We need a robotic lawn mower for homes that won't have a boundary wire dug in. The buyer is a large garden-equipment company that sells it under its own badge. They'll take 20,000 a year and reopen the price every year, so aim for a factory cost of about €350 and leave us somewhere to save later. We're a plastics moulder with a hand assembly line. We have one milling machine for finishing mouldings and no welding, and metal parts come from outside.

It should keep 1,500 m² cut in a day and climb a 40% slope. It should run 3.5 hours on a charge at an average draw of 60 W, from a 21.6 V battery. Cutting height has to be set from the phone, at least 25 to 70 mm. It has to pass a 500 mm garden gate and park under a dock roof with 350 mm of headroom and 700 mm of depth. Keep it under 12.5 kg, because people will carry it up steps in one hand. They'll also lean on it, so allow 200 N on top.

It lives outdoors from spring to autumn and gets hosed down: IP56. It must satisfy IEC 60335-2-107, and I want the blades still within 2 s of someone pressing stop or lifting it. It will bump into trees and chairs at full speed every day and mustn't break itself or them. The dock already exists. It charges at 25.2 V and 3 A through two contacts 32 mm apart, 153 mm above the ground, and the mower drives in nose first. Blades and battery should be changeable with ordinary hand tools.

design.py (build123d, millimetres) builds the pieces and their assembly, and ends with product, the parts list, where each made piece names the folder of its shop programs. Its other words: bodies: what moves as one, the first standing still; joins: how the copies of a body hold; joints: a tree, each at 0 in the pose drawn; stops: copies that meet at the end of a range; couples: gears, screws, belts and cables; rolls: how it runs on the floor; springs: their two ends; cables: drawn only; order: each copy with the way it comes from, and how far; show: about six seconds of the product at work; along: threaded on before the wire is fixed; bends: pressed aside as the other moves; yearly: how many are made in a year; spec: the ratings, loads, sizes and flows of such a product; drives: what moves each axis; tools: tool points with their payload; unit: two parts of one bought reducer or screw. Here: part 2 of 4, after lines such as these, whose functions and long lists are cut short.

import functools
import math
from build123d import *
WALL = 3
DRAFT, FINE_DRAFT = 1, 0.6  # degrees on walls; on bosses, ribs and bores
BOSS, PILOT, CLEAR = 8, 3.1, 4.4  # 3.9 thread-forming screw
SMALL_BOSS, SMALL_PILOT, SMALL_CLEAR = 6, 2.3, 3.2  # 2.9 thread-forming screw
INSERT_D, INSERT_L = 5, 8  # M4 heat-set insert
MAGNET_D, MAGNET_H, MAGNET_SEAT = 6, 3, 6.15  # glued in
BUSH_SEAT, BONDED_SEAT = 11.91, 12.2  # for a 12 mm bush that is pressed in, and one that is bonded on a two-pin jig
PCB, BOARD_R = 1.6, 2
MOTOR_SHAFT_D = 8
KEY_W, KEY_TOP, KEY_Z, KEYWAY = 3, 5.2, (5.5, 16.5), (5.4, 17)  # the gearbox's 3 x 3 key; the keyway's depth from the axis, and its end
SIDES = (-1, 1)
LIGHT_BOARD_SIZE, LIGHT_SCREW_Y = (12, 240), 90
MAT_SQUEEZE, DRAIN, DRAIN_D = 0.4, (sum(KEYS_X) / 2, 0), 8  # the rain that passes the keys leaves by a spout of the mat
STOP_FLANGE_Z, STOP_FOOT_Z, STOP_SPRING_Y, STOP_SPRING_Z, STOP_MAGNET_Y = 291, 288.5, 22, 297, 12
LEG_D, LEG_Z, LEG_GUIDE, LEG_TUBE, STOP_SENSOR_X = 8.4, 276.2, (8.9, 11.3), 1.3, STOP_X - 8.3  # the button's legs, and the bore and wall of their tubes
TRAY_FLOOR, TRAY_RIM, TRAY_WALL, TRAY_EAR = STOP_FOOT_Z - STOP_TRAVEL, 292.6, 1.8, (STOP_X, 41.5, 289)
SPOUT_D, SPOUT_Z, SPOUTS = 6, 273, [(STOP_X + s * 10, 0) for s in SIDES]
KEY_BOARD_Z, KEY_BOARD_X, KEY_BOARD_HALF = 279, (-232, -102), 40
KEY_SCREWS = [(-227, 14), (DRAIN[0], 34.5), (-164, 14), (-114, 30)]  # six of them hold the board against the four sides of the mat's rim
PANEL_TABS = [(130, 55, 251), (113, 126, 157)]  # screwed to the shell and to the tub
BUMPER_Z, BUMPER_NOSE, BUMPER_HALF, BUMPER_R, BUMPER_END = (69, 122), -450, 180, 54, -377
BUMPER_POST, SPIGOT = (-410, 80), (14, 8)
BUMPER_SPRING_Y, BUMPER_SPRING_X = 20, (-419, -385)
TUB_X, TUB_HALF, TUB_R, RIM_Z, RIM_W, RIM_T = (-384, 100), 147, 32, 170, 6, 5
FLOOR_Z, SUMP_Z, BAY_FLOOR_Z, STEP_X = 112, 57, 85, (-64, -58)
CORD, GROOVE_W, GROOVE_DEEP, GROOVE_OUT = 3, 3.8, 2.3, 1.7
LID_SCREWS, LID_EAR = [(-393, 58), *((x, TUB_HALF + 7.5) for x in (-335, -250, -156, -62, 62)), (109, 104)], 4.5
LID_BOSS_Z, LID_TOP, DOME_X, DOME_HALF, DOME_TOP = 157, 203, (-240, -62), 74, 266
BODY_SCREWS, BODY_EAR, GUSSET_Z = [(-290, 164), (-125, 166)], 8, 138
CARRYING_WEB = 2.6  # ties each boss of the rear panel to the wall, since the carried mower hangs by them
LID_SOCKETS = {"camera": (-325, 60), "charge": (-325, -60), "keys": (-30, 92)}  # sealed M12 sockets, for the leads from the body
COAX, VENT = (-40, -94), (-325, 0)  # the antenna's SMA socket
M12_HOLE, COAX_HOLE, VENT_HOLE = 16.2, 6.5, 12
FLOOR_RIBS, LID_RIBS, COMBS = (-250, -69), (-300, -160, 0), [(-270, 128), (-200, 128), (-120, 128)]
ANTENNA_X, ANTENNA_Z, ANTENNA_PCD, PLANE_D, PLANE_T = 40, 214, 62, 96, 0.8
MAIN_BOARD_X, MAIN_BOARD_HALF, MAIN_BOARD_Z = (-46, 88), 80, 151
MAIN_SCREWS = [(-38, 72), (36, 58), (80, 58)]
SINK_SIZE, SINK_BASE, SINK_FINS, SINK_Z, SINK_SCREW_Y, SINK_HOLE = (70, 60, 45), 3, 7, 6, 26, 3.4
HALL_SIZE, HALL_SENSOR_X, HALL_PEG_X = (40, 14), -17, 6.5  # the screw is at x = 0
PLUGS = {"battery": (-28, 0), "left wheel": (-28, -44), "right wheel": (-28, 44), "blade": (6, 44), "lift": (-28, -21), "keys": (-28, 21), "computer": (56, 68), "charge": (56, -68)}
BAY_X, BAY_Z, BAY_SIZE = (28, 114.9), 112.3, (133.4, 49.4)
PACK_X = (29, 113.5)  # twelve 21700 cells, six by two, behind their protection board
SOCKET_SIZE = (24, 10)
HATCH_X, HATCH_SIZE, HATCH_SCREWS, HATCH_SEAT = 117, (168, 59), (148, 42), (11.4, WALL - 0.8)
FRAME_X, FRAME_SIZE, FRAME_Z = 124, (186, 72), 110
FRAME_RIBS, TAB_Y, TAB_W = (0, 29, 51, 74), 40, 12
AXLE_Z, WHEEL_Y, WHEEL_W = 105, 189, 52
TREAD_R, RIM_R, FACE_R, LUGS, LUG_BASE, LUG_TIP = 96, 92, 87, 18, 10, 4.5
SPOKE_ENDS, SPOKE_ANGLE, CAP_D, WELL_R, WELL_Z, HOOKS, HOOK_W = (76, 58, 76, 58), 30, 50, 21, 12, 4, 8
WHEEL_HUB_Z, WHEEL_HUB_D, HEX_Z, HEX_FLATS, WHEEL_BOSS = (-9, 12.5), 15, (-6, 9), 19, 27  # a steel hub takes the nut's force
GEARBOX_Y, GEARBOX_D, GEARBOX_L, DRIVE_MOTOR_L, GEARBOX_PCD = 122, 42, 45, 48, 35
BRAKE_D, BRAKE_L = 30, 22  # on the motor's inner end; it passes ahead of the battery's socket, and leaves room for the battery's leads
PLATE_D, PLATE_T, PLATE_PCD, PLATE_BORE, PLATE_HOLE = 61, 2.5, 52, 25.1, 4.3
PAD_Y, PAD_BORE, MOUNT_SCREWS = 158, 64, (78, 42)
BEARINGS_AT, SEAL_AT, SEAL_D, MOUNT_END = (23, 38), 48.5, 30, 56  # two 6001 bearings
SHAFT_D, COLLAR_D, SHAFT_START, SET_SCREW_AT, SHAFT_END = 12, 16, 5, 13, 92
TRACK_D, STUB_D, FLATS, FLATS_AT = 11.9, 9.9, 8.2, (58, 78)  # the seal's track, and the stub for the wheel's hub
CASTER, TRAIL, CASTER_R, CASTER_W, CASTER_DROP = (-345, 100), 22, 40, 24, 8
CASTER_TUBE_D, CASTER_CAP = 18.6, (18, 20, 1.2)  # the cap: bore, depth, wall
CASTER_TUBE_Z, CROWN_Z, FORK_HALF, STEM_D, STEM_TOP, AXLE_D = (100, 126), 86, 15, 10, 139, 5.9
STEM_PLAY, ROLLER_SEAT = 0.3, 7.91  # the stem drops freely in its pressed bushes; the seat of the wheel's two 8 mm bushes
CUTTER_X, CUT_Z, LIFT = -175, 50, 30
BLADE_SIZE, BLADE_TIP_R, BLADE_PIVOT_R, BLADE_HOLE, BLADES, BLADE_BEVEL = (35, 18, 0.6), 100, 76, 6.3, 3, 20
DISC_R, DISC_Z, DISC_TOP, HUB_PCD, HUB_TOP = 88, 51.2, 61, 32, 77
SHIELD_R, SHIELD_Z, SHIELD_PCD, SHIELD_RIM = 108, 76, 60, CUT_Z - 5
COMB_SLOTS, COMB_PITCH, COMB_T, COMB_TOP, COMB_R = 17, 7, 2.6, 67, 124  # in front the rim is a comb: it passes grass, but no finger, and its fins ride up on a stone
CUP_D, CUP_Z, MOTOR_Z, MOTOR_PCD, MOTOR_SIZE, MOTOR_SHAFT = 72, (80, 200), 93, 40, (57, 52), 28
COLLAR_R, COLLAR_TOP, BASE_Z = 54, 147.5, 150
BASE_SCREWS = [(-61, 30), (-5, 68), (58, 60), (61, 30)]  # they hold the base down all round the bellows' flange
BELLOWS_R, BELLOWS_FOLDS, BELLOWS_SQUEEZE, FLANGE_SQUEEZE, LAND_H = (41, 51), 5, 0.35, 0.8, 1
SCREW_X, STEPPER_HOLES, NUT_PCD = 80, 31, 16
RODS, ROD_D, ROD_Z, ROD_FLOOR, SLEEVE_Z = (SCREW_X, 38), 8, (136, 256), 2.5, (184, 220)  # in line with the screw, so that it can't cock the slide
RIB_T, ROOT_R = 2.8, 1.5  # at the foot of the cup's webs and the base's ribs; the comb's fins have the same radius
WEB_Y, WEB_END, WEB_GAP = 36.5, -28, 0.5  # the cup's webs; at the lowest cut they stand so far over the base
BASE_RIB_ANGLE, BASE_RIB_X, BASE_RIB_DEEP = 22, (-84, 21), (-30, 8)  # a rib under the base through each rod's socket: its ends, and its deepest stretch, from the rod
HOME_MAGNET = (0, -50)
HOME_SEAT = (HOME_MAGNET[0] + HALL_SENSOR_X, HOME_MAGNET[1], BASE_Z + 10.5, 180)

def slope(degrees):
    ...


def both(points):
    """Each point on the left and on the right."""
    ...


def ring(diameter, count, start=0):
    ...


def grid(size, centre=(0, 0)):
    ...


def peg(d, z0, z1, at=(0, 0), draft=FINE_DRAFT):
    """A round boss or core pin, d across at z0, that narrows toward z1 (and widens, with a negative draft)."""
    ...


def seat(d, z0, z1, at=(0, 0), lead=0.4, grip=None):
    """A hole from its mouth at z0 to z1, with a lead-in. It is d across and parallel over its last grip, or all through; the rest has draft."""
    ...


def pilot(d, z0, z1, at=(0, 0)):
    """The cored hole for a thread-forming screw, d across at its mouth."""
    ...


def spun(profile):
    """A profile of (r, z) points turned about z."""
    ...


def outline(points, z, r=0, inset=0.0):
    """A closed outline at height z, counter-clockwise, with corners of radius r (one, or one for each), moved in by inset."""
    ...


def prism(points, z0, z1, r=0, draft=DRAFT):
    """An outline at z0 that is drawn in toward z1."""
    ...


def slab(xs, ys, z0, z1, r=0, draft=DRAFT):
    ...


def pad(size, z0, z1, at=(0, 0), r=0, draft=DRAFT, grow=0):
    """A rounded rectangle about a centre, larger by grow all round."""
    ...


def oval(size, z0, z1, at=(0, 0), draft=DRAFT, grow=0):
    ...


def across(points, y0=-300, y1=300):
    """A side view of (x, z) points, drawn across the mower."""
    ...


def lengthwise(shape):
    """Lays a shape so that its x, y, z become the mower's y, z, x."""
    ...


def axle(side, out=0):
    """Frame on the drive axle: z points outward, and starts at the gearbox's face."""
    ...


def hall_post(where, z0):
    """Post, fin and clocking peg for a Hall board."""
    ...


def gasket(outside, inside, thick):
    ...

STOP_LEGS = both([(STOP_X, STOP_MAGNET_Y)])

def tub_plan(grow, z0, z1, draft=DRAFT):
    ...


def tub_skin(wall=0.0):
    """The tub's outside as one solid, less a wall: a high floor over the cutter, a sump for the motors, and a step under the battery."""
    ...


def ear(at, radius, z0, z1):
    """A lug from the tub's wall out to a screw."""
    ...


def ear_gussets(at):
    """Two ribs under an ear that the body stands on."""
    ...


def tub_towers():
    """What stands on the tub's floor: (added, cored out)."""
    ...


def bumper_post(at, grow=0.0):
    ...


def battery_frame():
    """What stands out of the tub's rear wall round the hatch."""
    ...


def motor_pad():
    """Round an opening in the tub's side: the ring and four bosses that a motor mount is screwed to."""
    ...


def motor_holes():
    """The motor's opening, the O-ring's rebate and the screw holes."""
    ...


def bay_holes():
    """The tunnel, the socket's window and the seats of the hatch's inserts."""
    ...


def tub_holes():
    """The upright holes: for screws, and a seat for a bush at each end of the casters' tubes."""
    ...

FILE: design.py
def caster_gussets(at):
    """Two crossed ribs, above and below the floor, that take a kerb's blow from a caster's tube."""
    middle, reach = FLOOR_Z + WALL / 2, 38
    halves = [across([(-reach, middle), (-reach + 0.5, edge), (-9, z), (9, z), (reach - 0.5, edge), (reach, middle)], -3, 3) & pad((90, 2.8), middle, z, draft=FINE_DRAFT)
              for edge, z in ((FLOOR_Z - 1, CASTER_TUBE_Z[0] + 1), (FLOOR_Z + WALL + 1, FLOOR_Z + WALL + 5))]
    return [Location((*at, 0), (0, 0, turn)) * half for turn in (45, 135) for half in halves]


def make_tub():
    standing, hollows = tub_towers()
    cutter, top = (CUTTER_X, 0), FLOOR_Z + WALL
    with BuildPart() as rim:
        add(tub_plan(RIM_W, RIM_Z, RIM_Z - RIM_T))
        add([part for at in both(BODY_SCREWS) for part in (ear(at, BODY_EAR, RIM_Z, RIM_Z - WALL - 0.5), *ear_gussets(at))])
        add([ear(at, LID_EAR, RIM_Z, RIM_Z - WALL) for at in both(LID_SCREWS + PANEL_TABS[1:])])
        add([peg(BOSS, LID_BOSS_Z, RIM_Z - 1, at, -FINE_DRAFT) for at in both(LID_SCREWS + PANEL_TABS[1:])])
        add([slab((TUB_X[1] - 2 * WALL, x - 2), (y - CARRYING_WEB / 2, y + CARRYING_WEB / 2), RIM_Z - 1, z + 0.3, 0, FINE_DRAFT) for x, y, z in both(PANEL_TABS[1:])])
        add([bumper_post(at) for at in both([BUMPER_POST])] + [slab((x + 5, TUB_X[0] - 1), (y - 13, y + 13), RIM_Z, RIM_Z - WALL) for x, y in both([BUMPER_POST])])
        add([slab((x + 4, TUB_X[0] + 3), (y + s * 7 - 1.6, y + s * 7 + 1.6), RIM_Z - 1, BUMPER_Z[1] + 1, 0, FINE_DRAFT) for x, y in both([BUMPER_POST]) for s in SIDES])  # lead a knock into the wall
        add([bumper_post(at, -2.6) for at in both([BUMPER_POST])], mode=Mode.SUBTRACT)
        add([oval(SPIGOT, BUMPER_Z[1] + 1, BUMPER_Z[1] - WALL - 0.3, at) for at in both([BUMPER_POST])])
        add([peg(BOSS - 0.6, BUMPER_Z[1] + 1, BUMPER_Z[1] + 8, at) for at in both([BUMPER_POST])])
    pads, springs = [axle(s, PAD_Y - GEARBOX_Y) for s in SIDES], [(s * BUMPER_SPRING_Y, BUMPER_Z[1] - WALL / 2) for s in SIDES]
    apron = across([(TUB_X[1] - 4.5, BAY_FLOOR_Z + 1), (TUB_X[1] - 4, 60), (TUB_X[1] - 1.5, 60), (TUB_X[1] - 1.5, BAY_FLOOR_Z + 1)]) & lengthwise(pad(FRAME_SIZE, 90, 100, (0, FRAME_Z), 18, 0, 0.3))
    spring_seats = [lengthwise(peg(12, TUB_X[0] + 2, BUMPER_SPRING_X[1], at) + peg(4.4, TUB_X[0], BUMPER_SPRING_X[1] - 7, at, 2)) for at in springs]
    tunnel = slab((BAY_X[0] - 3.6, 120), (-BAY_SIZE[0] / 2 - 3.2, BAY_SIZE[0] / 2 + 3.2), BAY_FLOOR_Z - 5, BAY_Z + BAY_SIZE[1] / 2 + 2.6, 5, FINE_DRAFT)
    collars = [peg(2 * (COLLAR_R + WALL), COLLAR_TOP, FLOOR_Z + 1, cutter, -FINE_DRAFT)] + [peg(CASTER_TUBE_D, z, FLOOR_Z + 1.5, at, -FINE_DRAFT) for at in both([CASTER]) for z in CASTER_TUBE_Z]
    ribs = [pad((2, 2 * TUB_HALF - 6), top - 1, top + 5, (x, 0)) for x in FLOOR_RIBS]
    combs = [pad((8, 2.4), top - 1, top + 26, (x, y + k * 7.5)) for x, y in both(COMBS) for k in SIDES]  # hold the looms
    channel = tub_plan(GROOVE_OUT + GROOVE_W / 2, RIM_Z, RIM_Z - GROOVE_DEEP) - tub_plan(GROOVE_OUT - GROOVE_W / 2, RIM_Z - 3, RIM_Z + 1)
    land = Pos(*cutter, 0) * spun([(COLLAR_R + 1.2, COLLAR_TOP), (COLLAR_R + 1.8, COLLAR_TOP - LAND_H), (COLLAR_R + 3.5, COLLAR_TOP - LAND_H), (COLLAR_R + 3.5, COLLAR_TOP)])  # leaves a narrow land that bites into the bellows
    with BuildPart() as tub:
        add([tub_skin(), rim.part, battery_frame(), apron, *spring_seats, *(place * motor_pad() for place in pads)])
        add(tub_skin(WALL) - tunnel, mode=Mode.SUBTRACT)
        add(collars + ribs + combs + standing + [rib for at in both([CASTER]) for rib in caster_gussets(at)])
        add([*hollows, peg(2 * COLLAR_R, COLLAR_TOP, FLOOR_Z - 1, cutter, -FINE_DRAFT), land, channel, *tub_holes(), *bay_holes(), *(place * cut for place in pads for cut in motor_holes())], mode=Mode.SUBTRACT)
    return tub.part


@functools.cache
def lid_skin(wall=0.0):
    with BuildPart() as skin:
        add(tub_plan(-wall, RIM_Z - wall, LID_TOP - wall, 3))
        fillet(skin.faces().sort_by(Axis.Z)[-1].edges(), 6 - wall)
        add(slab((DOME_X[0] + wall, DOME_X[1] - wall), (wall - DOME_HALF, DOME_HALF - wall), LID_TOP - 4, DOME_TOP - wall, 26 - wall, 3))
        fillet(skin.faces().sort_by(Axis.Z)[-1].edges(), 6 - wall)
    return skin.part


def antenna_screws():
    return [(ANTENNA_X + x, y) for x, y in ring(ANTENNA_PCD, 3)]


def make_lid():
    within = tub_plan(-WALL / 2, RIM_Z, LID_TOP - WALL - 1, 3) + tub_plan(-WALL - 0.2, RIM_Z, RIM_Z - 4, 3) + tub_plan(-WALL - 1.5, RIM_Z, LID_TOP - 1, 3)
    ribs = [pad((2.2, 16), LID_TOP - 1, RIM_Z - 4, at, draft=FINE_DRAFT) for at in both([(x, TUB_HALF - WALL) for x in LID_RIBS])]
    ribs += [pad((16, 2.2), LID_TOP - 1, RIM_Z - 4, at, draft=FINE_DRAFT) for at in both([(TUB_X[0] + WALL, 80), (TUB_X[1] - WALL, 95)])]
    with BuildPart() as lid:
        add(tub_plan(RIM_W, RIM_Z, RIM_Z + WALL))
        add([ear(at, LID_EAR, RIM_Z, RIM_Z + WALL) for at in both(LID_SCREWS)])
        add(lid_skin())
        add([peg(SMALL_BOSS, ANTENNA_Z, LID_TOP - 1, at, -FINE_DRAFT) for at in antenna_screws()])
        add([pad((2, 2 * TUB_HALF - 30), LID_TOP - 1, LID_TOP + 4, (x, 0)) for x in (-360, -290, -12, 84)])
        add([pad((DOME_X[1] - DOME_X[0] + 80, 2), LID_TOP - 1, LID_TOP + 4, (sum(DOME_X) / 2, s * 108)) for s in SIDES])  # they stop short of the cross ribs, so that water runs off
        add(lid_skin(WALL), mode=Mode.SUBTRACT)
        add([rib & within for rib in ribs])  # their feet find the tub's wall
        add([peg(CLEAR, RIM_Z - 1, RIM_Z + 4, at, 0) for at in both(LID_SCREWS)], mode=Mode.SUBTRACT)
        add([peg(d, LID_TOP - 4, LID_TOP + 1, at, 0) for d, places in ((M12_HOLE, LID_SOCKETS.values()), (COAX_HOLE, [COAX]), (VENT_HOLE, [VENT])) for at in places], mode=Mode.SUBTRACT)
        add([pilot(SMALL_PILOT, ANTENNA_Z, LID_TOP, at) for at in antenna_screws()], mode=Mode.SUBTRACT)
    return lid.part


def make_rim_seal():
    path = outline([(TUB_X[0], -TUB_HALF), (TUB_X[1], -TUB_HALF), (TUB_X[1], TUB_HALF), (TUB_X[0], TUB_HALF)], 0, TUB_R, -GROOVE_OUT)
    with BuildPart() as seal:
        with BuildSketch(Plane(path @ 0, z_dir=path % 0)):
            Circle(CORD / 2)
        sweep(path=path)
    return seal.part


def hatch_grip(wall=0.0):
    """The raised grip and the pad on each side of it; x across, y up from the tunnel's middle, z out."""
    low = -25.5 + wall
    profile = [(low, 0), (low + 0.6, 15 - wall), (3 - wall / 2, 15 - wall), (10 - wall / 2, 12.5 - wall), (20.5 - wall, 3.2 - wall), (20.6 - wall, 0)]
    front = [(-30 + wall, -30), (30 - wall, -30), (30 - wall, 3), (44 - wall, 23), (-44 + wall, 23), (-30 + wall, 3)]
    with BuildPart() as grip:
        add(lengthwise(Solid.extrude(Face(Wire.make_polygon([(y, z, -60) for y, z in profile])), (0, 0, 120))))
        add(prism(front, 0, 16, 0, 2), mode=Mode.INTERSECT)
        add([slab((s * 40 - 12 + wall, s * 40 + 12 - wall), (low + 1, 4.5 - wall), 0, 13 - wall, 3.5 - wall, 2) for s in SIDES])
    return grip.part


def make_hatch():
    """Its inner face lies on z = 0."""
    with BuildPart() as hatch:
        add(pad(HATCH_SIZE, 0, WALL, r=13))
        fillet(hatch.faces().sort_by(Axis.Z)[-1].edges(), 1)
        add(pad((88, 26), WALL, WALL - 1, (0, 14.5), 4, 10), mode=Mode.SUBTRACT)
        add([peg(HATCH_SEAT[0], WALL, HATCH_SEAT[1], at, 10) for at in grid(HATCH_SCREWS)], mode=Mode.SUBTRACT)
        add([hatch_grip(), *(pad((4.4, 5), WALL - 1, 10, (s * 32.5, -25.5), 1.8) for s in SIDES)])
        add([pad((TAB_W, 16), 0, 2.4, (s * TAB_Y, HATCH_SIZE[1] / 2 + 1.5), 2.5) for s in SIDES])
        add(hatch_grip(2.5), mode=Mode.SUBTRACT)
        add([pad((2.2, BAY_SIZE[1] - 1.4), 0.5, PACK_X[1] - HATCH_X, (s * (BAY_SIZE[0] / 2 - 6), 0)) for s in SIDES])  # enter the tunnel and bear on the pack
        add([peg(4.5, -1, WALL + 1, at, 0) for at in grid(HATCH_SCREWS)], mode=Mode.SUBTRACT)
    return hatch.part


GASKET_T, GASKET_IN, GASKET_OUT = 3, (BAY_SIZE[0] - 8, BAY_SIZE[1] - 1, 1.5), (BAY_SIZE[0] + 5.4, BAY_SIZE[1] + 9, 8)  # squeezed by 30%


def make_hatch_gasket():
    return gasket(GASKET_OUT, GASKET_IN, GASKET_T)


def make_ground_plane():
    with BuildPart() as plane:
        with BuildSketch():
            Circle(PLANE_D / 2)
            with PolarLocations(ANTENNA_PCD / 2, 3):
                Circle(SMALL_CLEAR / 2, mode=Mode.SUBTRACT)
        extrude(amount=PLANE_T)
    return plane.part


def sink_section():
    """Across the fins: (y, z) points."""
    _, wide, high = SINK_SIZE
    pitch, points = (wide - 16 - 1.6) / (SINK_FINS - 1), [(-wide / 2, SINK_BASE), (-wide / 2, 0), (wide / 2, 0), (wide / 2, SINK_BASE)]
    for k in range(SINK_FINS):
        y = wide / 2 - 8 - k * pitch
        points += [(y, SINK_BASE), (y, high), (y - 1.6, high), (y - 1.6, SINK_BASE)]
    return points


def make_heat_sink():
    with BuildPart() as sink:
        with BuildSketch(Plane.YZ):
            Polygon(*sink_section(), align=None)
        extrude(amount=SINK_SIZE[0] / 2, both=True)
        with Locations(*both([(0, SINK_SCREW_Y, SINK_BASE)])):
            Hole(SINK_HOLE / 2)
    return sink.part


# ---------------------------------------------------------------- circuit boards

def board_shapes():
    """For each board: x from and to, y from and to, and its holes (x, y, width, length along y)."""
    holes = lambda points, d=SMALL_CLEAR: [(x, y, d, d) for x, y in points]
    slots = [(x, y, *(size + 2 * LEG_TUBE + 0.4 for size in LEG_GUIDE)) for x, y in STOP_LEGS]
    halves = lambda size: [(-v / 2, v / 2) for v in size]
    return {"main": (MAIN_BOARD_X, (-MAIN_BOARD_HALF, MAIN_BOARD_HALF), holes(both(MAIN_SCREWS))),
            "key": (KEY_BOARD_X, (-KEY_BOARD_HALF, KEY_BOARD_HALF), holes(both(KEY_SCREWS)) + holes(SPOUTS, SPOUT_D + 0.3) + holes([DRAIN], DRAIN_D + 0.3) + slots),
            "light": (*halves(LIGHT_BOARD_SIZE), holes(both([(1.5, LIGHT_SCREW_Y)]))),
            "hall": (*halves(HALL_SIZE), holes([(0, 0)]) + holes([(HALL_PEG_X, 0)], 2))}


def bare_board(name, pegs=()):
    xs, ys, holes = board_shapes()[name]
    with BuildPart() as board:
        with BuildSketch():
            with Locations((sum(xs) / 2, sum(ys) / 2)):
                RectangleRounded(xs[1] - xs[0], ys[1] - ys[0], BOARD_R)
            for x, y, d, long in [*holes, *pegs]:
                with Locations((x, y)):
                    if long > d:
                        SlotOverall(long, d, 90, mode=Mode.SUBTRACT)
                    else:
                        Circle(d / 2, mode=Mode.SUBTRACT)
        extrude(amount=PCB)
    return board.part


def make_main_board():
    x, y = PLUGS["battery"]
    return bare_board("main", [(x + s * 8, y - 3.2, 3, 3) for s in SIDES])  # the pegs of the Mega-Fit header


def make_key_board():
    return bare_board("key")


def make_light_board():
    return bare_board("light")


def make_hall_board():
    return bare_board("hall")


# ---------------------------------------------------------------- drive wheels; z points outward, from the tread's middle

EDGE, CAP_Z, HOOK_X = WHEEL_W / 2, (24, 30.5), WELL_R - 2.2
# the dished face from the hub's cone to the flat ring, as (r, z): start, lowest point, end
DISH = [(37, 17), (54, 14.5), (75, EDGE)]


def dish_face(wall):
    """All that lies inboard of the wheel's outer face, moved in by a wall."""
    with BuildPart() as body:
        with BuildSketch(Plane.XZ):
            with BuildLine():
                start, low, end = [(r + k * wall, z - wall) for (r, z), k in zip(DISH, (-0.2, 0, 0.4))]
                Polyline(start, (CAP_D / 2 + 1.5 - wall * 0.4, 24 - wall), (WELL_R + wall * 0.9, 24 - wall), (WELL_R + wall * 0.9 - 0.3 + bool(wall) * 0.2, WELL_Z - wall), (0, WELL_Z - wall), (0, -EDGE),
                         (RIM_R + 0.6 - wall, -EDGE), (RIM_R - wall, EDGE - 4 - wall * 0.6), (FACE_R - wall * 0.6, EDGE - 4 - wall * 0.6), (FACE_R - 0.1 - wall * 0.6, EDGE - wall), end)
                ThreePointArc(end, low, start)
            make_face()
        revolve(axis=Axis.Z)
    return body.part


def spokes(wall=0.0):
    """Two long and two short, less a wall."""
    return [Rot(0, 0, 360 * k / len(SPOKE_ENDS)) * slab((CAP_D / 2 + 1 + wall, end - wall), (-4.4 + wall, 4.4 - wall), 10, EDGE - 1.5 - wall, 0, 3) for k, end in enumerate(SPOKE_ENDS)]


def hub_bore():
    """Takes the shaft's stub with its two flats."""
    return peg(STUB_D + 0.1, *WHEEL_HUB_Z, draft=0) & pad((FLATS + 0.1, 20), *WHEEL_HUB_Z, draft=0)


def make_wheel_hub():
    """The wheel is moulded round its hexagon; both ends stand clear of the plastic"""
    with BuildPart() as hub:
        with BuildSketch(Plane.XY.offset(HEX_Z[0])) as hexagon:
            RegularPolygon(HEX_FLATS / 2, 6, major_radius=False)
            fillet(hexagon.vertices(), 2)
        extrude(amount=HEX_Z[1] - HEX_Z[0])
        add(peg(WHEEL_HUB_D, *WHEEL_HUB_Z, draft=0))
        add(hub_bore(), mode=Mode.SUBTRACT)
    return hub.part


def make_wheel():
    with BuildPart() as ribs:  # behind the dish
        with PolarLocations(0, 8, 22.5):
            add(slab((8, RIM_R - 1), (-1.1, 1.1), EDGE, -4, 0, FINE_DRAFT))
        add(peg(WHEEL_BOSS, WHEEL_HUB_Z[0] + 0.5, WELL_Z, draft=-FINE_DRAFT))
        add(dish_face(WALL / 2), mode=Mode.INTERSECT)
    with BuildPart() as wheel:
        add([dish_face(0), *spokes()])
        add([dish_face(WALL), *spokes(2.6)], mode=Mode.SUBTRACT)
        add(ribs.part)
        add(make_wheel_hub() + hub_bore(), mode=Mode.SUBTRACT)
        with PolarLocations(WELL_R - 4.2, HOOKS):  # windows for the cap's hooks
            add(pad((4.4, HOOK_W + 0.6), WELL_Z + 1, WELL_Z - 4, draft=0), mode=Mode.SUBTRACT)
    return wheel.part


def lug(way):
    """One block of the outer (1) or the inner (-1) row."""
    shape = lambda z, less: Wire.make_polygon([(r, side * (w / 2 - less), z) for r, w, side in ((TREAD_R - 2, LUG_BASE + 1, -1), (AXLE_Z - less, LUG_TIP, -1), (AXLE_Z - less, LUG_TIP, 1), (TREAD_R - 2, LUG_BASE + 1, 1))])
    block = Solid.make_loft([shape(0, 0), shape(way * EDGE, 0.35)], ruled=True)
    return block.split(Plane((TREAD_R, 0, way * EDGE), z_dir=(5, 0, way * 9)), Keep.BOTTOM)


def make_tyre():
    with BuildPart() as tyre:
        add(spun([(RIM_R + 0.6, -EDGE), (TREAD_R - 0.4, -EDGE), (TREAD_R, -4), (TREAD_R + 1, -3.5), (TREAD_R + 1.1, 0), (TREAD_R + 1, 3.5), (TREAD_R, 4), (TREAD_R - 0.4, EDGE), (FACE_R - 0.1, EDGE), (FACE_R, EDGE - 4), (RIM_R, EDGE - 4)]))
        with PolarLocations(0, LUGS, -SPOKE_ANGLE):
            add(lug(1))
        with PolarLocations(0, LUGS, 180 / LUGS - SPOKE_ANGLE):
            add(lug(-1))
    return tyre.part


def make_wheel_cap():
    (foot, top), catch, x, spigot = CAP_Z, WELL_Z - WALL, HOOK_X, WELL_R - 0.2
    with BuildPart() as arcs:  # a spigot between the hooks, so that a knock on the edge can't lever it off
        add(spun([(spigot + 0.1, top - 1), (spigot, foot), (spigot - 0.1, foot - 4.4), (spigot - 0.6, foot - 5), (spigot - 1.6, foot - 5), (spigot - 1.8, top - 1)]))
        with PolarLocations(spigot, HOOKS):
            add(pad((12, HOOK_W + 6), foot - 6, top), mode=Mode.SUBTRACT)
    with BuildPart() as cap:
        add(spun([(0, top), (CAP_D / 2 - 2.5, top), (CAP_D / 2 - 0.1, top - 2.5), (CAP_D / 2, foot), (CAP_D / 2 - 2.2, foot), (CAP_D / 2 - 2.3, top - 3.5), (CAP_D / 2 - 3.5, top - 2.2), (0, top - 2.2)]))
        add(arcs.part)
        with PolarLocations(0, HOOKS):  # hooks that catch behind the floor of the wheel's well with a 60 degree face, and let go at a pull of about 30 N
            add(across([(x - 2.2, top - 1), (x - 1.6, catch - 3.5), (x - 0.6, catch - 3.5), (x + 0.9, catch - 0.9), (x + 0.9, catch - 0.45), (x, catch + 0.07), (x, foot), (x + 1, foot), (x + 1.1, top - 1)], -HOOK_W / 2, HOOK_W / 2) & pad((60, HOOK_W), top, 0, draft=FINE_DRAFT))
    return cap.part


# The drive behind each wheel

def make_motor_plate():
    with BuildPart() as plate:
        with BuildSketch():
            Circle(PLATE_D / 2)
            Circle(PLATE_BORE / 2, mode=Mode.SUBTRACT)  # the gearbox's 25 pilot
            with PolarLocations(GEARBOX_PCD / 2, 4):
                Circle(PLATE_HOLE / 2, mode=Mode.SUBTRACT)
            with PolarLocations(PLATE_PCD / 2, 4, 45):
                Circle(SMALL_CLEAR / 2, mode=Mode.SUBTRACT)
        extrude(amount=PLATE_T)
    return plate.part


BEARING_SEAT = 27.97  # N7 for a 6001 bearing
MOUNT_BORES = [(BEARING_SEAT, BEARINGS_AT[0], BEARINGS_AT[0] + 8), (BEARING_SEAT, SEAL_AT, BEARINGS_AT[1]), (SEAL_D, MOUNT_END, SEAL_AT)]  # d, mouth, floor


def make_motor_mount():
    flange, (inner, outer) = PAD_Y - GEARBOX_Y, BEARINGS_AT
    corners = sorted(grid((MOUNT_SCREWS[0] + 12, MOUNT_SCREWS[1] + 12)), key=lambda p: math.atan2(p[1], p[0]))
    with BuildPart() as mount:
        add([prism(corners, flange, flange + 3.5, 6), peg(PAD_BORE + 12, flange, flange + 3.5, draft=DRAFT)])
        add(peg(PAD_BORE - 0.2, flange, 0.5))
        add(peg(PAD_BORE - 6.4, 0.5, flange), mode=Mode.SUBTRACT)
        add([peg(SMALL_BOSS + 0.6, 0.5, flange + 1, at, -FINE_DRAFT) for at in ring(PLATE_PCD, 4, 45)])
        add(peg(PLATE_D + 0.5, 0, PLATE_T), mode=Mode.SUBTRACT)  # the motor plate's seat
        add([peg(34, inner, flange + 1, draft=-FINE_DRAFT), peg(SEAL_D + 5, MOUNT_END, flange + 1, draft=-FINE_DRAFT)])
        with PolarLocations(0, 6):
            add(across([(16, flange + 1), (36, flange + 1), (16, MOUNT_END - 4)], -2, 2) & pad((90, 2.2), flange, MOUNT_END))
        add([peg(25, inner, outer), *(seat(*bore) for bore in MOUNT_BORES)], mode=Mode.SUBTRACT)
        add([peg(CLEAR, flange - 1, flange + 5, at, 0) for at in grid(MOUNT_SCREWS)] + [pilot(SMALL_PILOT, PLATE_T, PLATE_T + 10, at) for at in ring(PLATE_PCD, 4, 45)], mode=Mode.SUBTRACT)
        add([peg(4.6, flange + 4, PLATE_T + 12.5, at, DRAFT) for at in ring(PLATE_PCD, 4, 45)], mode=Mode.SUBTRACT)  # cores the bosses out
        add(Rot(0, 0, SPOKE_ANGLE) * pad((8, 6), 0, SET_SCREW_AT + 3.5, (1 - PAD_BORE / 2, 0)), mode=Mode.SUBTRACT)  # lets the key reach the set screw
    return mount.part


CLIP_AT, CLIP_GROOVE, SHAFT_BORE = BEARINGS_AT[1] + 8.1, (11.5, 1.1), 16.5  # groove for a DIN 471 ring

SHAFT_GROOVES = [(CLIP_GROOVE[0], CLIP_AT), (SHAFT_D - 0.5, BEARINGS_AT[0]), (STUB_D - 0.5, FLATS_AT[0])]  # and a relief at each shoulder
SEAT_R = SHAFT_D / 2 + 0.003  # k5 for the bearings
SHAFT_PROFILE = [(COLLAR_D / 2 - 0.5, SHAFT_START), (COLLAR_D / 2, SHAFT_START + 0.5), (COLLAR_D / 2, BEARINGS_AT[0]), (SEAT_R, BEARINGS_AT[0]),
                 (SEAT_R, SEAL_AT - 0.6), (TRACK_D / 2, SEAL_AT), (TRACK_D / 2, FLATS_AT[0] - 0.2), (TRACK_D / 2 - 0.2, FLATS_AT[0]), (STUB_D / 2, FLATS_AT[0]),
                 (STUB_D / 2, FLATS_AT[1] - 1), (STUB_D / 2 - 0.5, FLATS_AT[1]), (4, FLATS_AT[1]), (4, SHAFT_END - 0.9), (3.1, SHAFT_END)]  # M8


def groove(diameter, z0, z1):
    return spun([(diameter / 2, z0), (diameter, z0), (diameter, z1), (diameter / 2, z1)])


def make_wheel_shaft():
    with BuildPart() as shaft:
        add(spun([(0, SHAFT_START), *SHAFT_PROFILE, (0, SHAFT_END)]))
        add([groove(d, z, z + CLIP_GROOVE[1]) for d, z in SHAFT_GROOVES], mode=Mode.SUBTRACT)
        add(seat(MOTOR_SHAFT_D + 0.01, SHAFT_START, SHAFT_START + SHAFT_BORE, lead=0.3), mode=Mode.SUBTRACT)
        add([pad((6, 20), FLATS_AT[0], FLATS_AT[1], (s * (FLATS / 2 + 3), 0), draft=0) for s in SIDES], mode=Mode.SUBTRACT)
        add([slab((0, KEYWAY[0]), (-KEY_W / 2 - 0.01, KEY_W / 2 + 0.01), SHAFT_START, KEYWAY[1], draft=0), lengthwise(peg(4, 0, COLLAR_D, (0, KEYWAY[1] + 1), 0))], mode=Mode.SUBTRACT)  # and room for its chips
        add(lengthwise(peg(4, 0, -COLLAR_D, (0, SET_SCREW_AT), 0)), mode=Mode.SUBTRACT)  # M4, for the set screw that takes up the play
    return shaft.part


# ---------------------------------------------------------------- casters

def fork_leg(side):
    profile = [(-13, CROWN_Z + 1), (TRAIL - 7, CASTER_R - 8), (TRAIL + 8, CASTER_R - 8), (TRAIL + 9.5, CROWN_Z + 1)]
    plate = Plane.XZ.location * prism(profile, -30, 30, [0, 7, 7, 0], 0)
    return plate & pad((80, 4.4), CROWN_Z + 1, 20, (10, side * (FORK_HALF + 1.7)), draft=FINE_DRAFT)


def make_caster_fork():
    with BuildPart() as fork:
        add(slab((-14, TRAIL + 10.5), (-FORK_HALF - 4.2, FORK_HALF + 4.2), CROWN_Z, CROWN_Z + 4, 0.8))
        add([fork_leg(s) for s in SIDES])
        add(peg(STEM_D + 7, CASTER_TUBE_Z[0] - 1, CROWN_Z + 1, draft=-DRAFT))
        add([across([(6, CROWN_Z + 3), (TRAIL + 9, CROWN_Z + 3), (6, CASTER_TUBE_Z[0] - 3)], -2, 2) & pad((90, 2.6), CROWN_Z, CASTER_TUBE_Z[0])])
        add([seat(STEM_D - 0.1, CROWN_Z, CASTER_TUBE_Z[0] - 1), Plane.XZ.location * peg(AXLE_D + 0.1, -30, 30, (TRAIL, CASTER_R), 0)], mode=Mode.SUBTRACT)
    return fork.part


STEM_CLIP_Z, STEM_GROOVE, STEM_R, CUP_R = CASTER_TUBE_Z[1] + 1 + CASTER_DROP, (8, 1.1), (STEM_D - STEM_PLAY) / 2, MAGNET_D / 2 + 0.05  # groove for a DIN 6799 clip
KNURL_R, KNURL_TOP = STEM_D / 2 - 0.03, CASTER_TUBE_Z[0] - 2
STEM_BLANK = [(0, CROWN_Z - 3), (6.5, CROWN_Z - 3), (7, CROWN_Z - 2.5), (7, CROWN_Z), (KNURL_R, CROWN_Z), (KNURL_R, KNURL_TOP - 0.5), (STEM_R, KNURL_TOP),
              (STEM_R, STEM_TOP - 0.5), (STEM_R - 0.5, STEM_TOP), (CUP_R, STEM_TOP), (CUP_R, STEM_TOP - 2), (0, STEM_TOP - 2)]


def make_caster_stem():
    with BuildPart() as stem:
        add(spun(STEM_BLANK))
        add(groove(STEM_GROOVE[0], STEM_CLIP_Z, STEM_CLIP_Z + STEM_GROOVE[1]), mode=Mode.SUBTRACT)
    return stem.part


AXLE_GRIP, AXLE_GROOVE = 2 * (FORK_HALF + 3.5), (5, 0.75)  # groove for a DIN 6799 clip
AXLE_BLANK = [(0, -AXLE_GRIP - 3.2), (AXLE_D / 2 - 0.6, -AXLE_GRIP - 3.2), (AXLE_D / 2, -AXLE_GRIP - 2.6), (AXLE_D / 2, 0), (5, 0), (5, 1.6), (4.6, 2), (0, 2)]


def make_caster_axle():
    with BuildPart() as pin:
        add(spun(AXLE_BLANK))
        add(groove(AXLE_GROOVE[0], -AXLE_GRIP - AXLE_GROOVE[1], -AXLE_GRIP), mode=Mode.SUBTRACT)
    return pin.part


def mirrored_profile(half):
    """An (r, z) profile from its upper half."""
    return half + [(r, -z) for r, z in reversed(half) if z]


CASTER_RIM, ROLLER_HUB = CASTER_R - 4, FORK_HALF - 1.5


def make_caster_wheel():
    bore, hub, edge = ROLLER_SEAT / 2, ROLLER_HUB, CASTER_W / 2
    seats = [(bore - 0.6, 0), (bore - 0.4, hub - 5.2), (bore, hub - 5.2), (bore, hub - 2.3), (bore + 0.03, hub - 0.4), (bore + 0.4, hub)]  # a bush in each end
    with BuildPart() as wheel:
        add(spun(mirrored_profile([*seats, (bore + 2.7, hub), (bore + 3, 1.5), (CASTER_RIM - 3, 1.5), (CASTER_RIM - 2.7, edge), (CASTER_RIM - 0.3, edge), (CASTER_RIM, 0)])))
        with PolarLocations(0, 6):
            add([slab((bore + 2, CASTER_RIM - 2), (-1, 1), 0, s * (edge - 2)) for s in SIDES])
    return wheel.part


def make_caster_tyre():
    edge = CASTER_W / 2
    with BuildPart() as tyre:
        with BuildSketch(Plane.XZ):
            with BuildLine():
                Polyline((CASTER_R - 2.4, edge), (CASTER_RIM - 0.3, edge), (CASTER_RIM, 0), (CASTER_RIM - 0.3, -edge), (CASTER_R - 2.4, -edge))
                ThreePointArc((CASTER_R - 2.4, -edge), (CASTER_R, 0), (CASTER_R - 2.4, edge))
            make_face()
        revolve(axis=Axis.Z)
    return tyre.part


# ---------------------------------------------------------------- cutter and lift, round the disc's axis

BLADE_X = (BLADE_TIP_R - BLADE_PIVOT_R - BLADE_SIZE[0], BLADE_TIP_R - BLADE_PIVOT_R)


def make_blade():
    _, wide, thick = BLADE_SIZE
    run = thick / slope(BLADE_BEVEL)
    with BuildPart() as blade:
        with BuildSketch(Plane.YZ.offset(BLADE_X[0])):
            Polygon((-wide / 2, 0), (wide / 2, 0), (wide / 2 - run, thick), (run - wide / 2, thick), align=None)
        extrude(amount=BLADE_SIZE[0])
        Cylinder(BLADE_HOLE / 2, 4, mode=Mode.SUBTRACT)
    return blade.part


def disc_face(up):
    """The disc's underside as (r, z) points from the middle out, raised by up."""
    return [(0, DISC_TOP - WALL + up), (25 + up * 0.1, DISC_TOP - WALL + up), (50 + up * 0.1, DISC_Z + up), (DISC_R - up, DISC_Z + up)]


def make_disc():
    pivots = ring(2 * BLADE_PIVOT_R, BLADES)
    with BuildPart() as disc:
        add(spun([*disc_face(0), (DISC_R + 0.2, DISC_Z + 7), (DISC_R - 2.3, DISC_Z + 7), *disc_face(WALL)[::-1]]))
        add([peg(INSERT_D + 5, DISC_Z + INSERT_L + 1, DISC_Z + 1, at, -DRAFT) for at in pivots])
        with PolarLocations(0, 2 * BLADES):
            add(slab((40, BLADE_PIVOT_R - 4), (-1, 1), DISC_Z + 2.8, DISC_Z + 7))
        add([seat(INSERT_D, DISC_Z, DISC_Z + 12, at, 0.2) for at in pivots] + [peg(4.5, 50, 70, at, 0) for at in ring(HUB_PCD, 3, 60)] + [seat(14.1, DISC_TOP, 50)], mode=Mode.SUBTRACT)
    return disc.part


HUB_FOOT, HUB_SET_Z, HUB_HOLE, SHAFT_TIP = DISC_TOP - 4, 70.5, 4.5, MOTOR_Z - MOTOR_SHAFT
HUB_PROFILE = [(6.5, HUB_FOOT), (7, HUB_FOOT + 0.5), (7, DISC_TOP), (22, DISC_TOP), (22, DISC_TOP + 5), (10, DISC_TOP + 5), (10, HUB_TOP - 0.5), (9.5, HUB_TOP)]


def make_disc_hub():
    with BuildPart() as hub:
        add(spun([(0, HUB_FOOT), *HUB_PROFILE, (0, HUB_TOP)]))
        add([seat(MOTOR_SHAFT_D + 0.01, HUB_TOP, SHAFT_TIP, lead=0.3), peg(HUB_HOLE, HUB_FOOT, HUB_TOP, draft=0)], mode=Mode.SUBTRACT)
        add([peg(4, DISC_TOP, DISC_TOP + 5, at, 0) for at in ring(HUB_PCD, 3, 60)] + [lengthwise(peg(4, 0, 11, (0, HUB_SET_Z), 0))], mode=Mode.SUBTRACT)  # M4
    return hub.part


def shield_face(wall):
    """The shield's upper side as (r, z) points from the middle out, moved down and in by a wall."""
    top = SHIELD_Z + 2.5
    return [(0, top - wall), (62 - wall * 0.1, top - wall), (SHIELD_R - 3 - wall * 0.8, top - 8 - wall * 0.85), (SHIELD_R - wall, SHIELD_RIM)]


def sector(degrees, grow, z0, z1, draft):
    """A wedge ahead of the disc, so many degrees about its axis, and wider by grow on each side."""
    half = math.radians(degrees / 2)
    side = [(-r * math.cos(half) + grow * math.sin(half), r * math.sin(half) + grow * math.cos(half)) for r in (DISC_R, 3 * COMB_R)]
    return prism(side + [(x, -y) for x, y in reversed(side)], z0, z1, 0, draft)


def comb_room(top):
    return sector(COMB_PITCH * COMB_SLOTS, COMB_T, SHIELD_RIM, top, 3)


def make_shield():
    *_, shoulder, rim = shield_face(0)
    fin = [rim, (COMB_R - 0.2, COMB_TOP - 5), (COMB_R, COMB_TOP), (COMB_R - 0.2, COMB_TOP + 2.5), shoulder]
    with BuildPart() as slot:
        add(sector(COMB_PITCH, -COMB_T / 2, SHIELD_RIM, COMB_TOP, FINE_DRAFT))
        fillet(slot.faces().sort_by(Axis.Z)[-1].edges().sort_by(SortBy.LENGTH)[-2:], ROOT_R)
    with BuildPart() as shield:
        add(spun(shield_face(0) + shield_face(2.5)[::-1]))
        add(peg(SHIELD_PCD + 6, SHIELD_Z + 1, CUP_Z[0]))  # takes the screws' force, and limits the squeeze of the bellows' lip
        add([peg(49.5, SHIELD_Z - 1, CUP_Z[0] + 1)] + [peg(CLEAR, 70, 80, at, 0) for at in ring(SHIELD_PCD, 4, 45)], mode=Mode.SUBTRACT)
        add(spun(fin) & comb_room(SHIELD_Z))  # the slots leave fins of it, under a visor
        with PolarLocations(0, COMB_SLOTS, -COMB_PITCH * (COMB_SLOTS - 1) / 2, COMB_PITCH * COMB_SLOTS):
            add(slot.part, mode=Mode.SUBTRACT)
    return shield.part


def root_rib(side, z0, z1):
    """A rib along x with a side view of (x, z) points. It stands with round roots on a face at z0, and thins toward z1."""
    wide = RIB_T / 2 + ROOT_R + 0.5
    half = [(wide, z0 - math.copysign(1, z1 - z0)), (wide, z0), (RIB_T / 2, z0), (RIB_T / 2 - abs(z1 - z0) * slope(FINE_DRAFT), z1)]
    return across(side) & lengthwise(prism(half + [(-y, z) for y, z in reversed(half)], -100, 100, [0, 0, ROOT_R, 0, 0, ROOT_R, 0, 0], 0))


def cup_room(grow=0.0):
    return peg(CUP_D - 2 * WALL + 2 * grow, CUP_Z[0] + WALL - grow, CUP_Z[1] + 30, draft=-FINE_DRAFT)


def make_motor_cup():
    low, top = CUP_Z
    rods, nut = both([RODS]), [(SCREW_X, s * NUT_PCD / 2) for s in SIDES]
    half = [(SCREW_X + 13, RODS[1] + 10), (50, RODS[1] + 10), (8, 58), (-10, 58), (-44, 30)]
    foot = BASE_Z + WALL + LIFT + WEB_GAP
    web = [(WEB_END, top), (WEB_END + 1, foot), (SCREW_X - 18, foot), (SCREW_X - 7, SLEEVE_Z[0] + 1), (SCREW_X - 7, SLEEVE_Z[1] - 1), (30, SLEEVE_Z[1] - 1)]
    with BuildPart() as cup:
        add(peg(CUP_D, low, top - 1, draft=-FINE_DRAFT))
        add(prism(half + [(x, -y) for x, y in reversed(half)], top, top - WALL, [10, 10, 10, 10, 28, 28, 10, 10, 10, 10]))
        add([peg(17, z, top - 1.5, at, -FINE_DRAFT) for at in rods for z in SLEEVE_Z])
        add([peg(SMALL_BOSS, top - 9, top - 1, at, -FINE_DRAFT) for at in nut] + [peg(MAGNET_D + 3.6, top - 1, top - 4.5, HOME_MAGNET)])
        for x, y in rods:  # a rib from each sleeve to the nut, and a deep web along the cup's wall, which lands on the base before a knock can tip the plate onto the home switch
            add(pad((2.2, RODS[1] - 10), top - 1, top - 8, (x, y / 2 + math.copysign(5, y))))
            add([Pos(0, math.copysign(WEB_Y, y), 0) * root_rib(web, *ends) for ends in ((top, SLEEVE_Z[1]), (top - WALL, foot))])
        add(pad((CUP_D / 2, 2 * WEB_Y), top - 1.5, foot))  # fills the sharp wedges between the webs and the wall
        add(peg(27, low + 1, low - 5) - peg(23.4, low - 6, low + 2))  # skirt that keeps grass off the seal
        add(cup_room(), mode=Mode.SUBTRACT)
        add([peg(27.5, MOTOR_Z - 0.5, low + 1, draft=-FINE_DRAFT)] + [peg(9, MOTOR_Z, low + 1, at, -FINE_DRAFT) for at in ring(MOTOR_PCD, 4)])
        add([peg(BOSS, MOTOR_Z - 0.5, low + 1, at, -FINE_DRAFT) for at in ring(SHIELD_PCD, 4, 45)])
        add([seat(22.3, MOTOR_Z - 0.5, MOTOR_Z - 2.6, grip=0), seat(22, MOTOR_Z - 2.5, low + WALL, lead=0.1), peg(10, low - 1, low + 4, draft=0)] + [peg(CLEAR + 0.2, MOTOR_Z + 1, low - 1, at) for at in ring(MOTOR_PCD, 4)], mode=Mode.SUBTRACT)  # lip seal and the motor's pilot
        add([pilot(PILOT, low, low + 10.5, at) for at in ring(SHIELD_PCD, 4, 45)] + [pilot(SMALL_PILOT, top, top - 10, at) for at in nut], mode=Mode.SUBTRACT)
        for at in rods:  # a seat for a bush at each end
            add([seat(BONDED_SEAT, SLEEVE_Z[0], SLEEVE_Z[0] + 8, at), seat(BONDED_SEAT, SLEEVE_Z[1], SLEEVE_Z[1] - 8, at), peg(11, SLEEVE_Z[0], SLEEVE_Z[1], at)], mode=Mode.SUBTRACT)
        add([peg(10.4, top + 1, top - 10, (SCREW_X, 0)), seat(MAGNET_SEAT, top, top - MAGNET_H, HOME_MAGNET, 0.3)], mode=Mode.SUBTRACT)
    return cup.part


def bellows_line(shift):
    """The folds from the lower lip to the upper one, as (r, z) points, moved out by shift."""
    low, high = CUP_Z[0] + BELLOWS_SQUEEZE, COLLAR_TOP - 4
    steps = 2 * BELLOWS_FOLDS
    return [(BELLOWS_R[k % 2] + shift, low + (high - low) * k / steps) for k in range(steps + 1)]


def make_bellows():
    low, top, (inner, _), lip = SHIELD_Z + 2.5, BASE_Z, BELLOWS_R, SHIELD_PCD / 2 + 3.1
    with BuildPart() as bellows:
        add(spun([(lip, low), (inner + 0.9, low), *bellows_line(0.9), (inner + 2.4, COLLAR_TOP - FLANGE_SQUEEZE), (COLLAR_R + 2.8, COLLAR_TOP - FLANGE_SQUEEZE), (COLLAR_R + 2.8, top), (inner + 0.8, top),
                  *bellows_line(-0.9)[::-1], (lip, CUP_Z[0] + BELLOWS_SQUEEZE)]))
    return bellows.part


ROD_SEAT = (ROD_D + 0.03, SLEEVE_Z[0] - LIFT, ROD_Z[0])  # d, mouth, floor


def make_lift_base():
    (x0, y0), (x1, y1), (x2, y2), _ = BASE_SCREWS
    half = [(SCREW_X + 24, RODS[1] + 8), (x2 + 6, y2 + 12), (x1 - 5, y1 + 10), (x0 - 10, y0 + 5)]
    plan = half + [(x, -y) for x, y in reversed(half)]
    post, hole = hall_post(HOME_SEAT, BASE_Z)
    (front, rear), low = BASE_RIB_X, ROD_Z[0] - 1
    side = [(front, BASE_Z + 1), (front + 1, BASE_Z - 6), *((x, low) for x in BASE_RIB_DEEP), (rear - 0.2, BASE_Z - 3), (rear, BASE_Z + 1)]
    with BuildPart() as base:
        add(prism(plan, BASE_Z, BASE_Z + 8, 10))
        add(Solid.make_loft([outline(plan, BASE_Z + WALL, 10, 2.6), outline(plan, BASE_Z + 9, 10, 2.45)], ruled=True), mode=Mode.SUBTRACT)  # leaves a rim
        add(peg(2 * BELLOWS_R[0] + 1.2, BASE_Z + 1, BASE_Z - 2.5))  # pilots in the bellows' mouth
        add([peg(ROD_D + 5, z, BASE_Z + 1.5, at, -FINE_DRAFT) for at in both([RODS]) for z in (ROD_Z[0] - ROD_FLOOR, SLEEVE_Z[0] - LIFT)] + post)
        add([Location((x, y, 0), (0, 0, -math.copysign(BASE_RIB_ANGLE, y))) * root_rib(side, BASE_Z, low) for x, y in both([RODS])])
        add([peg(CUP_D + 6, BASE_Z + 8, BASE_Z - 4), peg(22.2, BASE_Z - 1, BASE_Z + 4, (SCREW_X, 0), 0)] + hole, mode=Mode.SUBTRACT)  # NEMA 17: pilot 22, holes 31
        add([peg(3.4, BASE_Z - 1, BASE_Z + 4, at, 0) for at in grid((STEPPER_HOLES, STEPPER_HOLES), (SCREW_X, 0))] + [peg(CLEAR, BASE_Z - 1, BASE_Z + 4, at, 0) for at in both(BASE_SCREWS)], mode=Mode.SUBTRACT)
        add([cut for at in both([RODS]) for cut in (seat(*ROD_SEAT, at), peg(CLEAR, ROD_Z[0] - 4, ROD_Z[0], at, 0))], mode=Mode.SUBTRACT)
    return base.part


BRIDGE_SIZE = (20, 2 * RODS[1] + 18)


def make_lift_bridge():
    foot, top, steady, screw = SLEEVE_Z[1] + LIFT, ROD_Z[1] + ROD_FLOOR, ROD_Z[1] - 12, (SCREW_X, 0)
    with BuildPart() as bridge:
        add(pad(BRIDGE_SIZE, ROD_Z[1], top, screw, 8))
        add(pad((2, 2 * RODS[1]), ROD_Z[1] + 1, foot + 1, screw))
        add([peg(ROD_D + 5, foot, ROD_Z[1] + 1, at, -FINE_DRAFT) for at in both([RODS])] + [peg(ROD_D + 5, steady, ROD_Z[1] + 1, screw, -FINE_DRAFT)])
        add([cut for at in both([RODS]) for cut in (seat(ROD_D + 0.2, foot, ROD_Z[1], at, grip=0), peg(CLEAR, ROD_Z[1], top, at, 0))], mode=Mode.SUBTRACT)
        add(seat(8.4, steady, ROD_Z[1], screw, grip=0), mode=Mode.SUBTRACT)  # steadies the lead screw's end
    return bridge.part


# ---------------------------------------------------------------- springs; each is drawn as a tube of its fitted length

# wire, outside diameter, active coils, free and fitted length
BUMPER_SPRING = (0.9, 9, 9, 39.5, BUMPER_SPRING_X[1] - BUMPER_SPRING_X[0])
STOP_SPRING = (0.5, 7, 7, 20, STOP_SPRING_Z - TRAY_FLOOR)


def sleeve(bore, outside, z0, z1, edge=0.0):
    r0, r1 = bore / 2, outside / 2
    corners = [(r1 - edge, z0), (r1, z0 + edge), (r1, z1 - edge), (r1 - edge, z1)] if edge else [(r1, z0), (r1, z1)]
    with BuildPart() as part:
        add(spun([(r0, z0), *corners, (r0, z1)]))
    return part.part


def make_bumper_spring():
    wire, outside, _, _, fitted = BUMPER_SPRING
    return sleeve(outside - 2 * wire, outside, 0, fitted)


def make_stop_spring():
    wire, outside, _, _, fitted = STOP_SPRING
    return sleeve(outside - 2 * wire, outside, 0, fitted)


# ---------------------------------------------------------------- standard parts

def keyed(profile, flats, z0, z1):
    """A turned part with a hexagon socket."""
    with BuildPart() as part:
        add(spun(profile))
        with BuildSketch(Plane.XY.offset(z0)):
            RegularPolygon(flats / 2, 6, major_radius=False)
        extrude(amount=z1 - z0, mode=Mode.SUBTRACT)
    return part.part


def tapping_screw(d, length):
    head, high = 0.95 * d, 0.83 * d
    return keyed([(0, -length), (0.1 * d, -length), (d / 2, 0.8 * d - length), (d / 2, 0), (head, 0), (head, 0.58 * high), (0.66 * head, high), (0, high)], 0.7 * d, 0.35 * high, high)


def button_screw(d, length):
    head, high = 0.95 * d, 0.55 * d
    return keyed([(0, -length), (0.39 * d, -length), (d / 2, 0.12 * d - length), (d / 2, 0), (head, 0), (head, 0.15 * high), (0.9 * head, 0.4 * high), (0.45 * head, high), (0, high)], d / 2 + 0.5, 0.35 * high, high)


def set_screw(length):
    return keyed([(0, -length), (1.55, -length), (2, 0.5 - length), (2, 0), (0, 0)], 2, -1.6, 0)


def blade_screw():
    play, thread = DISC_Z - CUT_Z, INSERT_L
    return keyed([(0, -play - thread), (1.6, -play - thread), (2, 0.5 - play - thread), (2, -play), (3, -play), (3, 0), (5, 0), (5, 1.6), (3.8, 2.5), (0, 2.5)], 3, 0.6, 2.5)


def nut(d, flats, high, collar=0.0):
    with BuildPart() as part:
        with BuildSketch():
            RegularPolygon(flats / 2, 6, major_radius=False)
        extrude(amount=high)
        if collar:
            add(peg(flats - 0.8, high, high + collar, draft=20))
        add(peg(d, 0, high + collar, draft=0), mode=Mode.SUBTRACT)
    return part.part


def clip(bore, outside, thick, mouth):
    """A retaining ring, open toward -x."""
    with BuildPart() as part:
        add(sleeve(bore, outside, 0, thick))
        add(slab((-outside, 0), (-mouth / 2, mouth / 2), 0, thick, draft=0), mode=Mode.SUBTRACT)
    return part.part


def shaft_seal(bore, outside):
    """7 wide; the air side is at z = 0."""
    r, rim = bore / 2, outside / 2
    with BuildPart() as seal:
        add(spun([(rim - 0.5, 0), (rim, 0.7), (rim, 6.3), (rim - 0.5, 7), (rim - 1.9, 7), (rim - 1.9, 2), (r + 2.1, 2), (r + 2.5, 6.2), (r + 1.6, 6.7), (r, 5), (r + 1.4, 2), (r + 1.5, 0)]))
    return seal.part


def flanged_bush(bore, flange):
    """As long as its bore is wide, with walls of 1."""
    r, end = bore / 2, 1 - bore
    with BuildPart() as bush:
        add(spun([(r, end), (r + 0.5, end), (r + 1, end + 0.8), (r + 1, 0), (flange / 2, 0), (flange / 2, 1), (r + 0.3, 1), (r, 0.7)]))
    return bush.part


def end_cap():
    """Its floor's inside is at z = 0."""
    bore, deep, wall = CASTER_CAP
    with BuildPart() as cap:
        add(spun([(0, 0), (bore / 2, 0), (bore / 2, -deep), (bore / 2 + wall, -deep), (bore / 2 + wall, 0), (bore / 2, wall), (0, wall)]))
    return cap.part


def vent():
    """Lets the housing breathe through a membrane as the bellows and the weather move its air. Its neck is drawn as moulded, 0.4 larger all round than the hole."""
    r = VENT_HOLE / 2
    with BuildPart() as part:
        add(spun([(0, 5), (r - 0.2, 5), (r + 0.4, 2), (r + 1, 2), (r + 2, 1), (r + 2, 0), (r + 0.4, 0), (r + 0.4, -WALL), (r + 0.8, -WALL), (r - 0.5, -WALL - 3), (3, -WALL - 3), (3, 1), (0, 1)]))
    return part.part


# The lid's sockets are fitted from inside and seal on its underside, z = 0. Their contacts are left off, and each plug is one with its ring
M12_FACE, M12_TAIL, M12_REACH, M12_BEND, M12_ARM = 10, -13, 8.5, 27.5, 29
COAX_FACE, COAX_TAIL, COAX_REACH, COAX_BEND, COAX_ARM, COAX_D = 11, -11, 4.5, 18.5, 14, 6.35  # 1/4-36


def m12_socket():
    with BuildPart() as socket:
        add(spun([(0, M12_TAIL), (3.6, M12_TAIL), (3.6, -9), (8, -9), (8, -3), (10, -3), (10, 0), (8, 0), (8, M12_FACE - 0.4), (7.6, M12_FACE), (6, M12_FACE), (6, 1), (0, 1)]))
    return socket.part


def m12_plug():
    """Its cable leaves along +x."""
    tip = M12_FACE - M12_REACH
    with BuildPart() as plug:
        add(spun([(0, tip), (5.6, tip), (6, tip + 0.4), (6, M12_FACE), (10, M12_FACE), (10, M12_FACE + 5.5), (9.5, M12_FACE + 5.5), (9.5, M12_BEND + 7), (7, M12_BEND + 9.5), (0, M12_BEND + 9.5)]))
        add(lengthwise(peg(16, 0, M12_ARM, (0, M12_BEND), 4)))
    return plug.part


def coax_socket():
    with BuildPart() as socket:
        add(spun([(0, COAX_TAIL), (2.2, COAX_TAIL), (2.2, -2.5), (5, -2.5), (5, 0), (COAX_D / 2, 0), (COAX_D / 2, COAX_FACE), (0, COAX_FACE)]))
    return socket.part


def coax_plug():
    """Its cable leaves along +x."""
    mouth = COAX_FACE - COAX_REACH
    with BuildPart() as plug:
        add(spun([(0, COAX_FACE), (COAX_D / 2, COAX_FACE), (COAX_D / 2, mouth), (4.4, mouth), (4.4, COAX_BEND - 4), (3.5, COAX_BEND - 4), (3.5, COAX_BEND + 3), (0, COAX_BEND + 3)]))
        add(lengthwise(peg(4.5, 0, COAX_ARM, (0, COAX_BEND), 0)))
    return plug.part


LUG_T, LUG_REACH, LUG_BARREL = 1.6, 14, 4.2


def ring_lug():
    with BuildPart() as lug:
        add([peg(8, 0, LUG_T, draft=0), slab((0, 8), (-2, 2), 0, LUG_T, draft=0), lengthwise(peg(LUG_BARREL, 7, LUG_REACH, (0, LUG_BARREL / 2), 0))])
        add([peg(4.3, 0, LUG_T, draft=0), lengthwise(peg(2.6, 7, LUG_REACH, (0, LUG_BARREL / 2), 0))], mode=Mode.SUBTRACT)
    return lug.part


# ---------------------------------------------------------------- bought units

def motor_case(profile, pcd):
    """A motor that lies behind its face at z = 0, with four M4 holes."""
    with BuildPart() as case:
        add(spun(profile))
        add([peg(4, 0, -8, at, 0) for at in ring(pcd, 4)] + [peg(8.1, 3, -10, draft=0)], mode=Mode.SUBTRACT)
    return case.part


def motor_shaft(length, flat_from=0, tapped=0):
    """With a flat, or else with its key."""
    with BuildPart() as shaft:
        add(spun([(0, -9.9), (4, -9.9), (4, length - 0.5), (3.5, length), (0, length)]))
        if flat_from:
            add(slab((3, 5), (-4, 4), flat_from, length, draft=0), mode=Mode.SUBTRACT)
        else:
            add(slab((0, KEY_TOP), (-KEY_W / 2, KEY_W / 2), *KEY_Z, draft=0))
        if tapped:
            add(peg(4, length, length - tapped, draft=0), mode=Mode.SUBTRACT)
    return shaft.part


def gearmotor():
    r, end = GEARBOX_D / 2, -GEARBOX_L - DRIVE_MOTOR_L
    return motor_case([(0, 2.5), (12.5, 2.5), (12.5, 0), (r, 0), (r, -GEARBOX_L), (r - 0.4, -GEARBOX_L - 0.4), (r - 0.4, end + 2), (r - 2, end), (BRAKE_D / 2, end), (BRAKE_D / 2, end - BRAKE_L), (0, end - BRAKE_L)], GEARBOX_PCD)


def blade_motor():
    r, end = MOTOR_SIZE[0] / 2, -MOTOR_SIZE[1]
    return motor_case([(0, 2), (11, 2), (11, 0), (r - 1, 0), (r, -1), (r, end + 2), (r - 2, end), (0, end)], MOTOR_PCD)


ROD_L, ROD_THREAD = ROD_Z[1] - ROD_Z[0], 10


def guide_rod():
    r = ROD_D / 2
    with BuildPart() as rod:
        add(spun([(0, ROD_THREAD), (2, ROD_THREAD), (2, 0), (r - 0.5, 0), (r, 0.5), (r, ROD_L - 0.5), (r - 0.5, ROD_L), (2, ROD_L), (2, ROD_L - ROD_THREAD), (0, ROD_L - ROD_THREAD)]))  # M4 in each end
    return rod.part


STEPPER_SIDE, STEPPER_L, LEAD_SCREW_L, NUT_T = 42.3, 34, 100, 3.5  # NEMA 17 with a Tr8 x 2 screw


def stepper():
    with BuildPart() as case:
        Box(STEPPER_SIDE, STEPPER_SIDE, STEPPER_L, align=(Align.CENTER, Align.CENTER, Align.MAX))
        chamfer(case.edges().filter_by(Axis.Z), 4.5)
        add(peg(22, 0, 2, draft=0))
        add([peg(8.2, 2, -7, draft=0)] + [peg(3, 0, -4.5, at, 0) for at in grid((STEPPER_HOLES, STEPPER_HOLES))], mode=Mode.SUBTRACT)
    return case.part


def lead_nut():
    """Its flange stands on z = 0."""
    with BuildPart() as part:
        add(spun([(4, -10), (5.1, -10), (5.1, 0), (11, 0), (11, NUT_T), (5.1, NUT_T), (5.1, 5), (4, 5)]))
        add([peg(3.5, 0, NUT_T, at, 0) for at in ring(NUT_PCD, 4)], mode=Mode.SUBTRACT)
    return part.part


BLADES_SIZE, BLADES_L = (SOCKET_SIZE[0] - 4, SOCKET_SIZE[1] - 4), 7  # the part of the socket that enters the pack
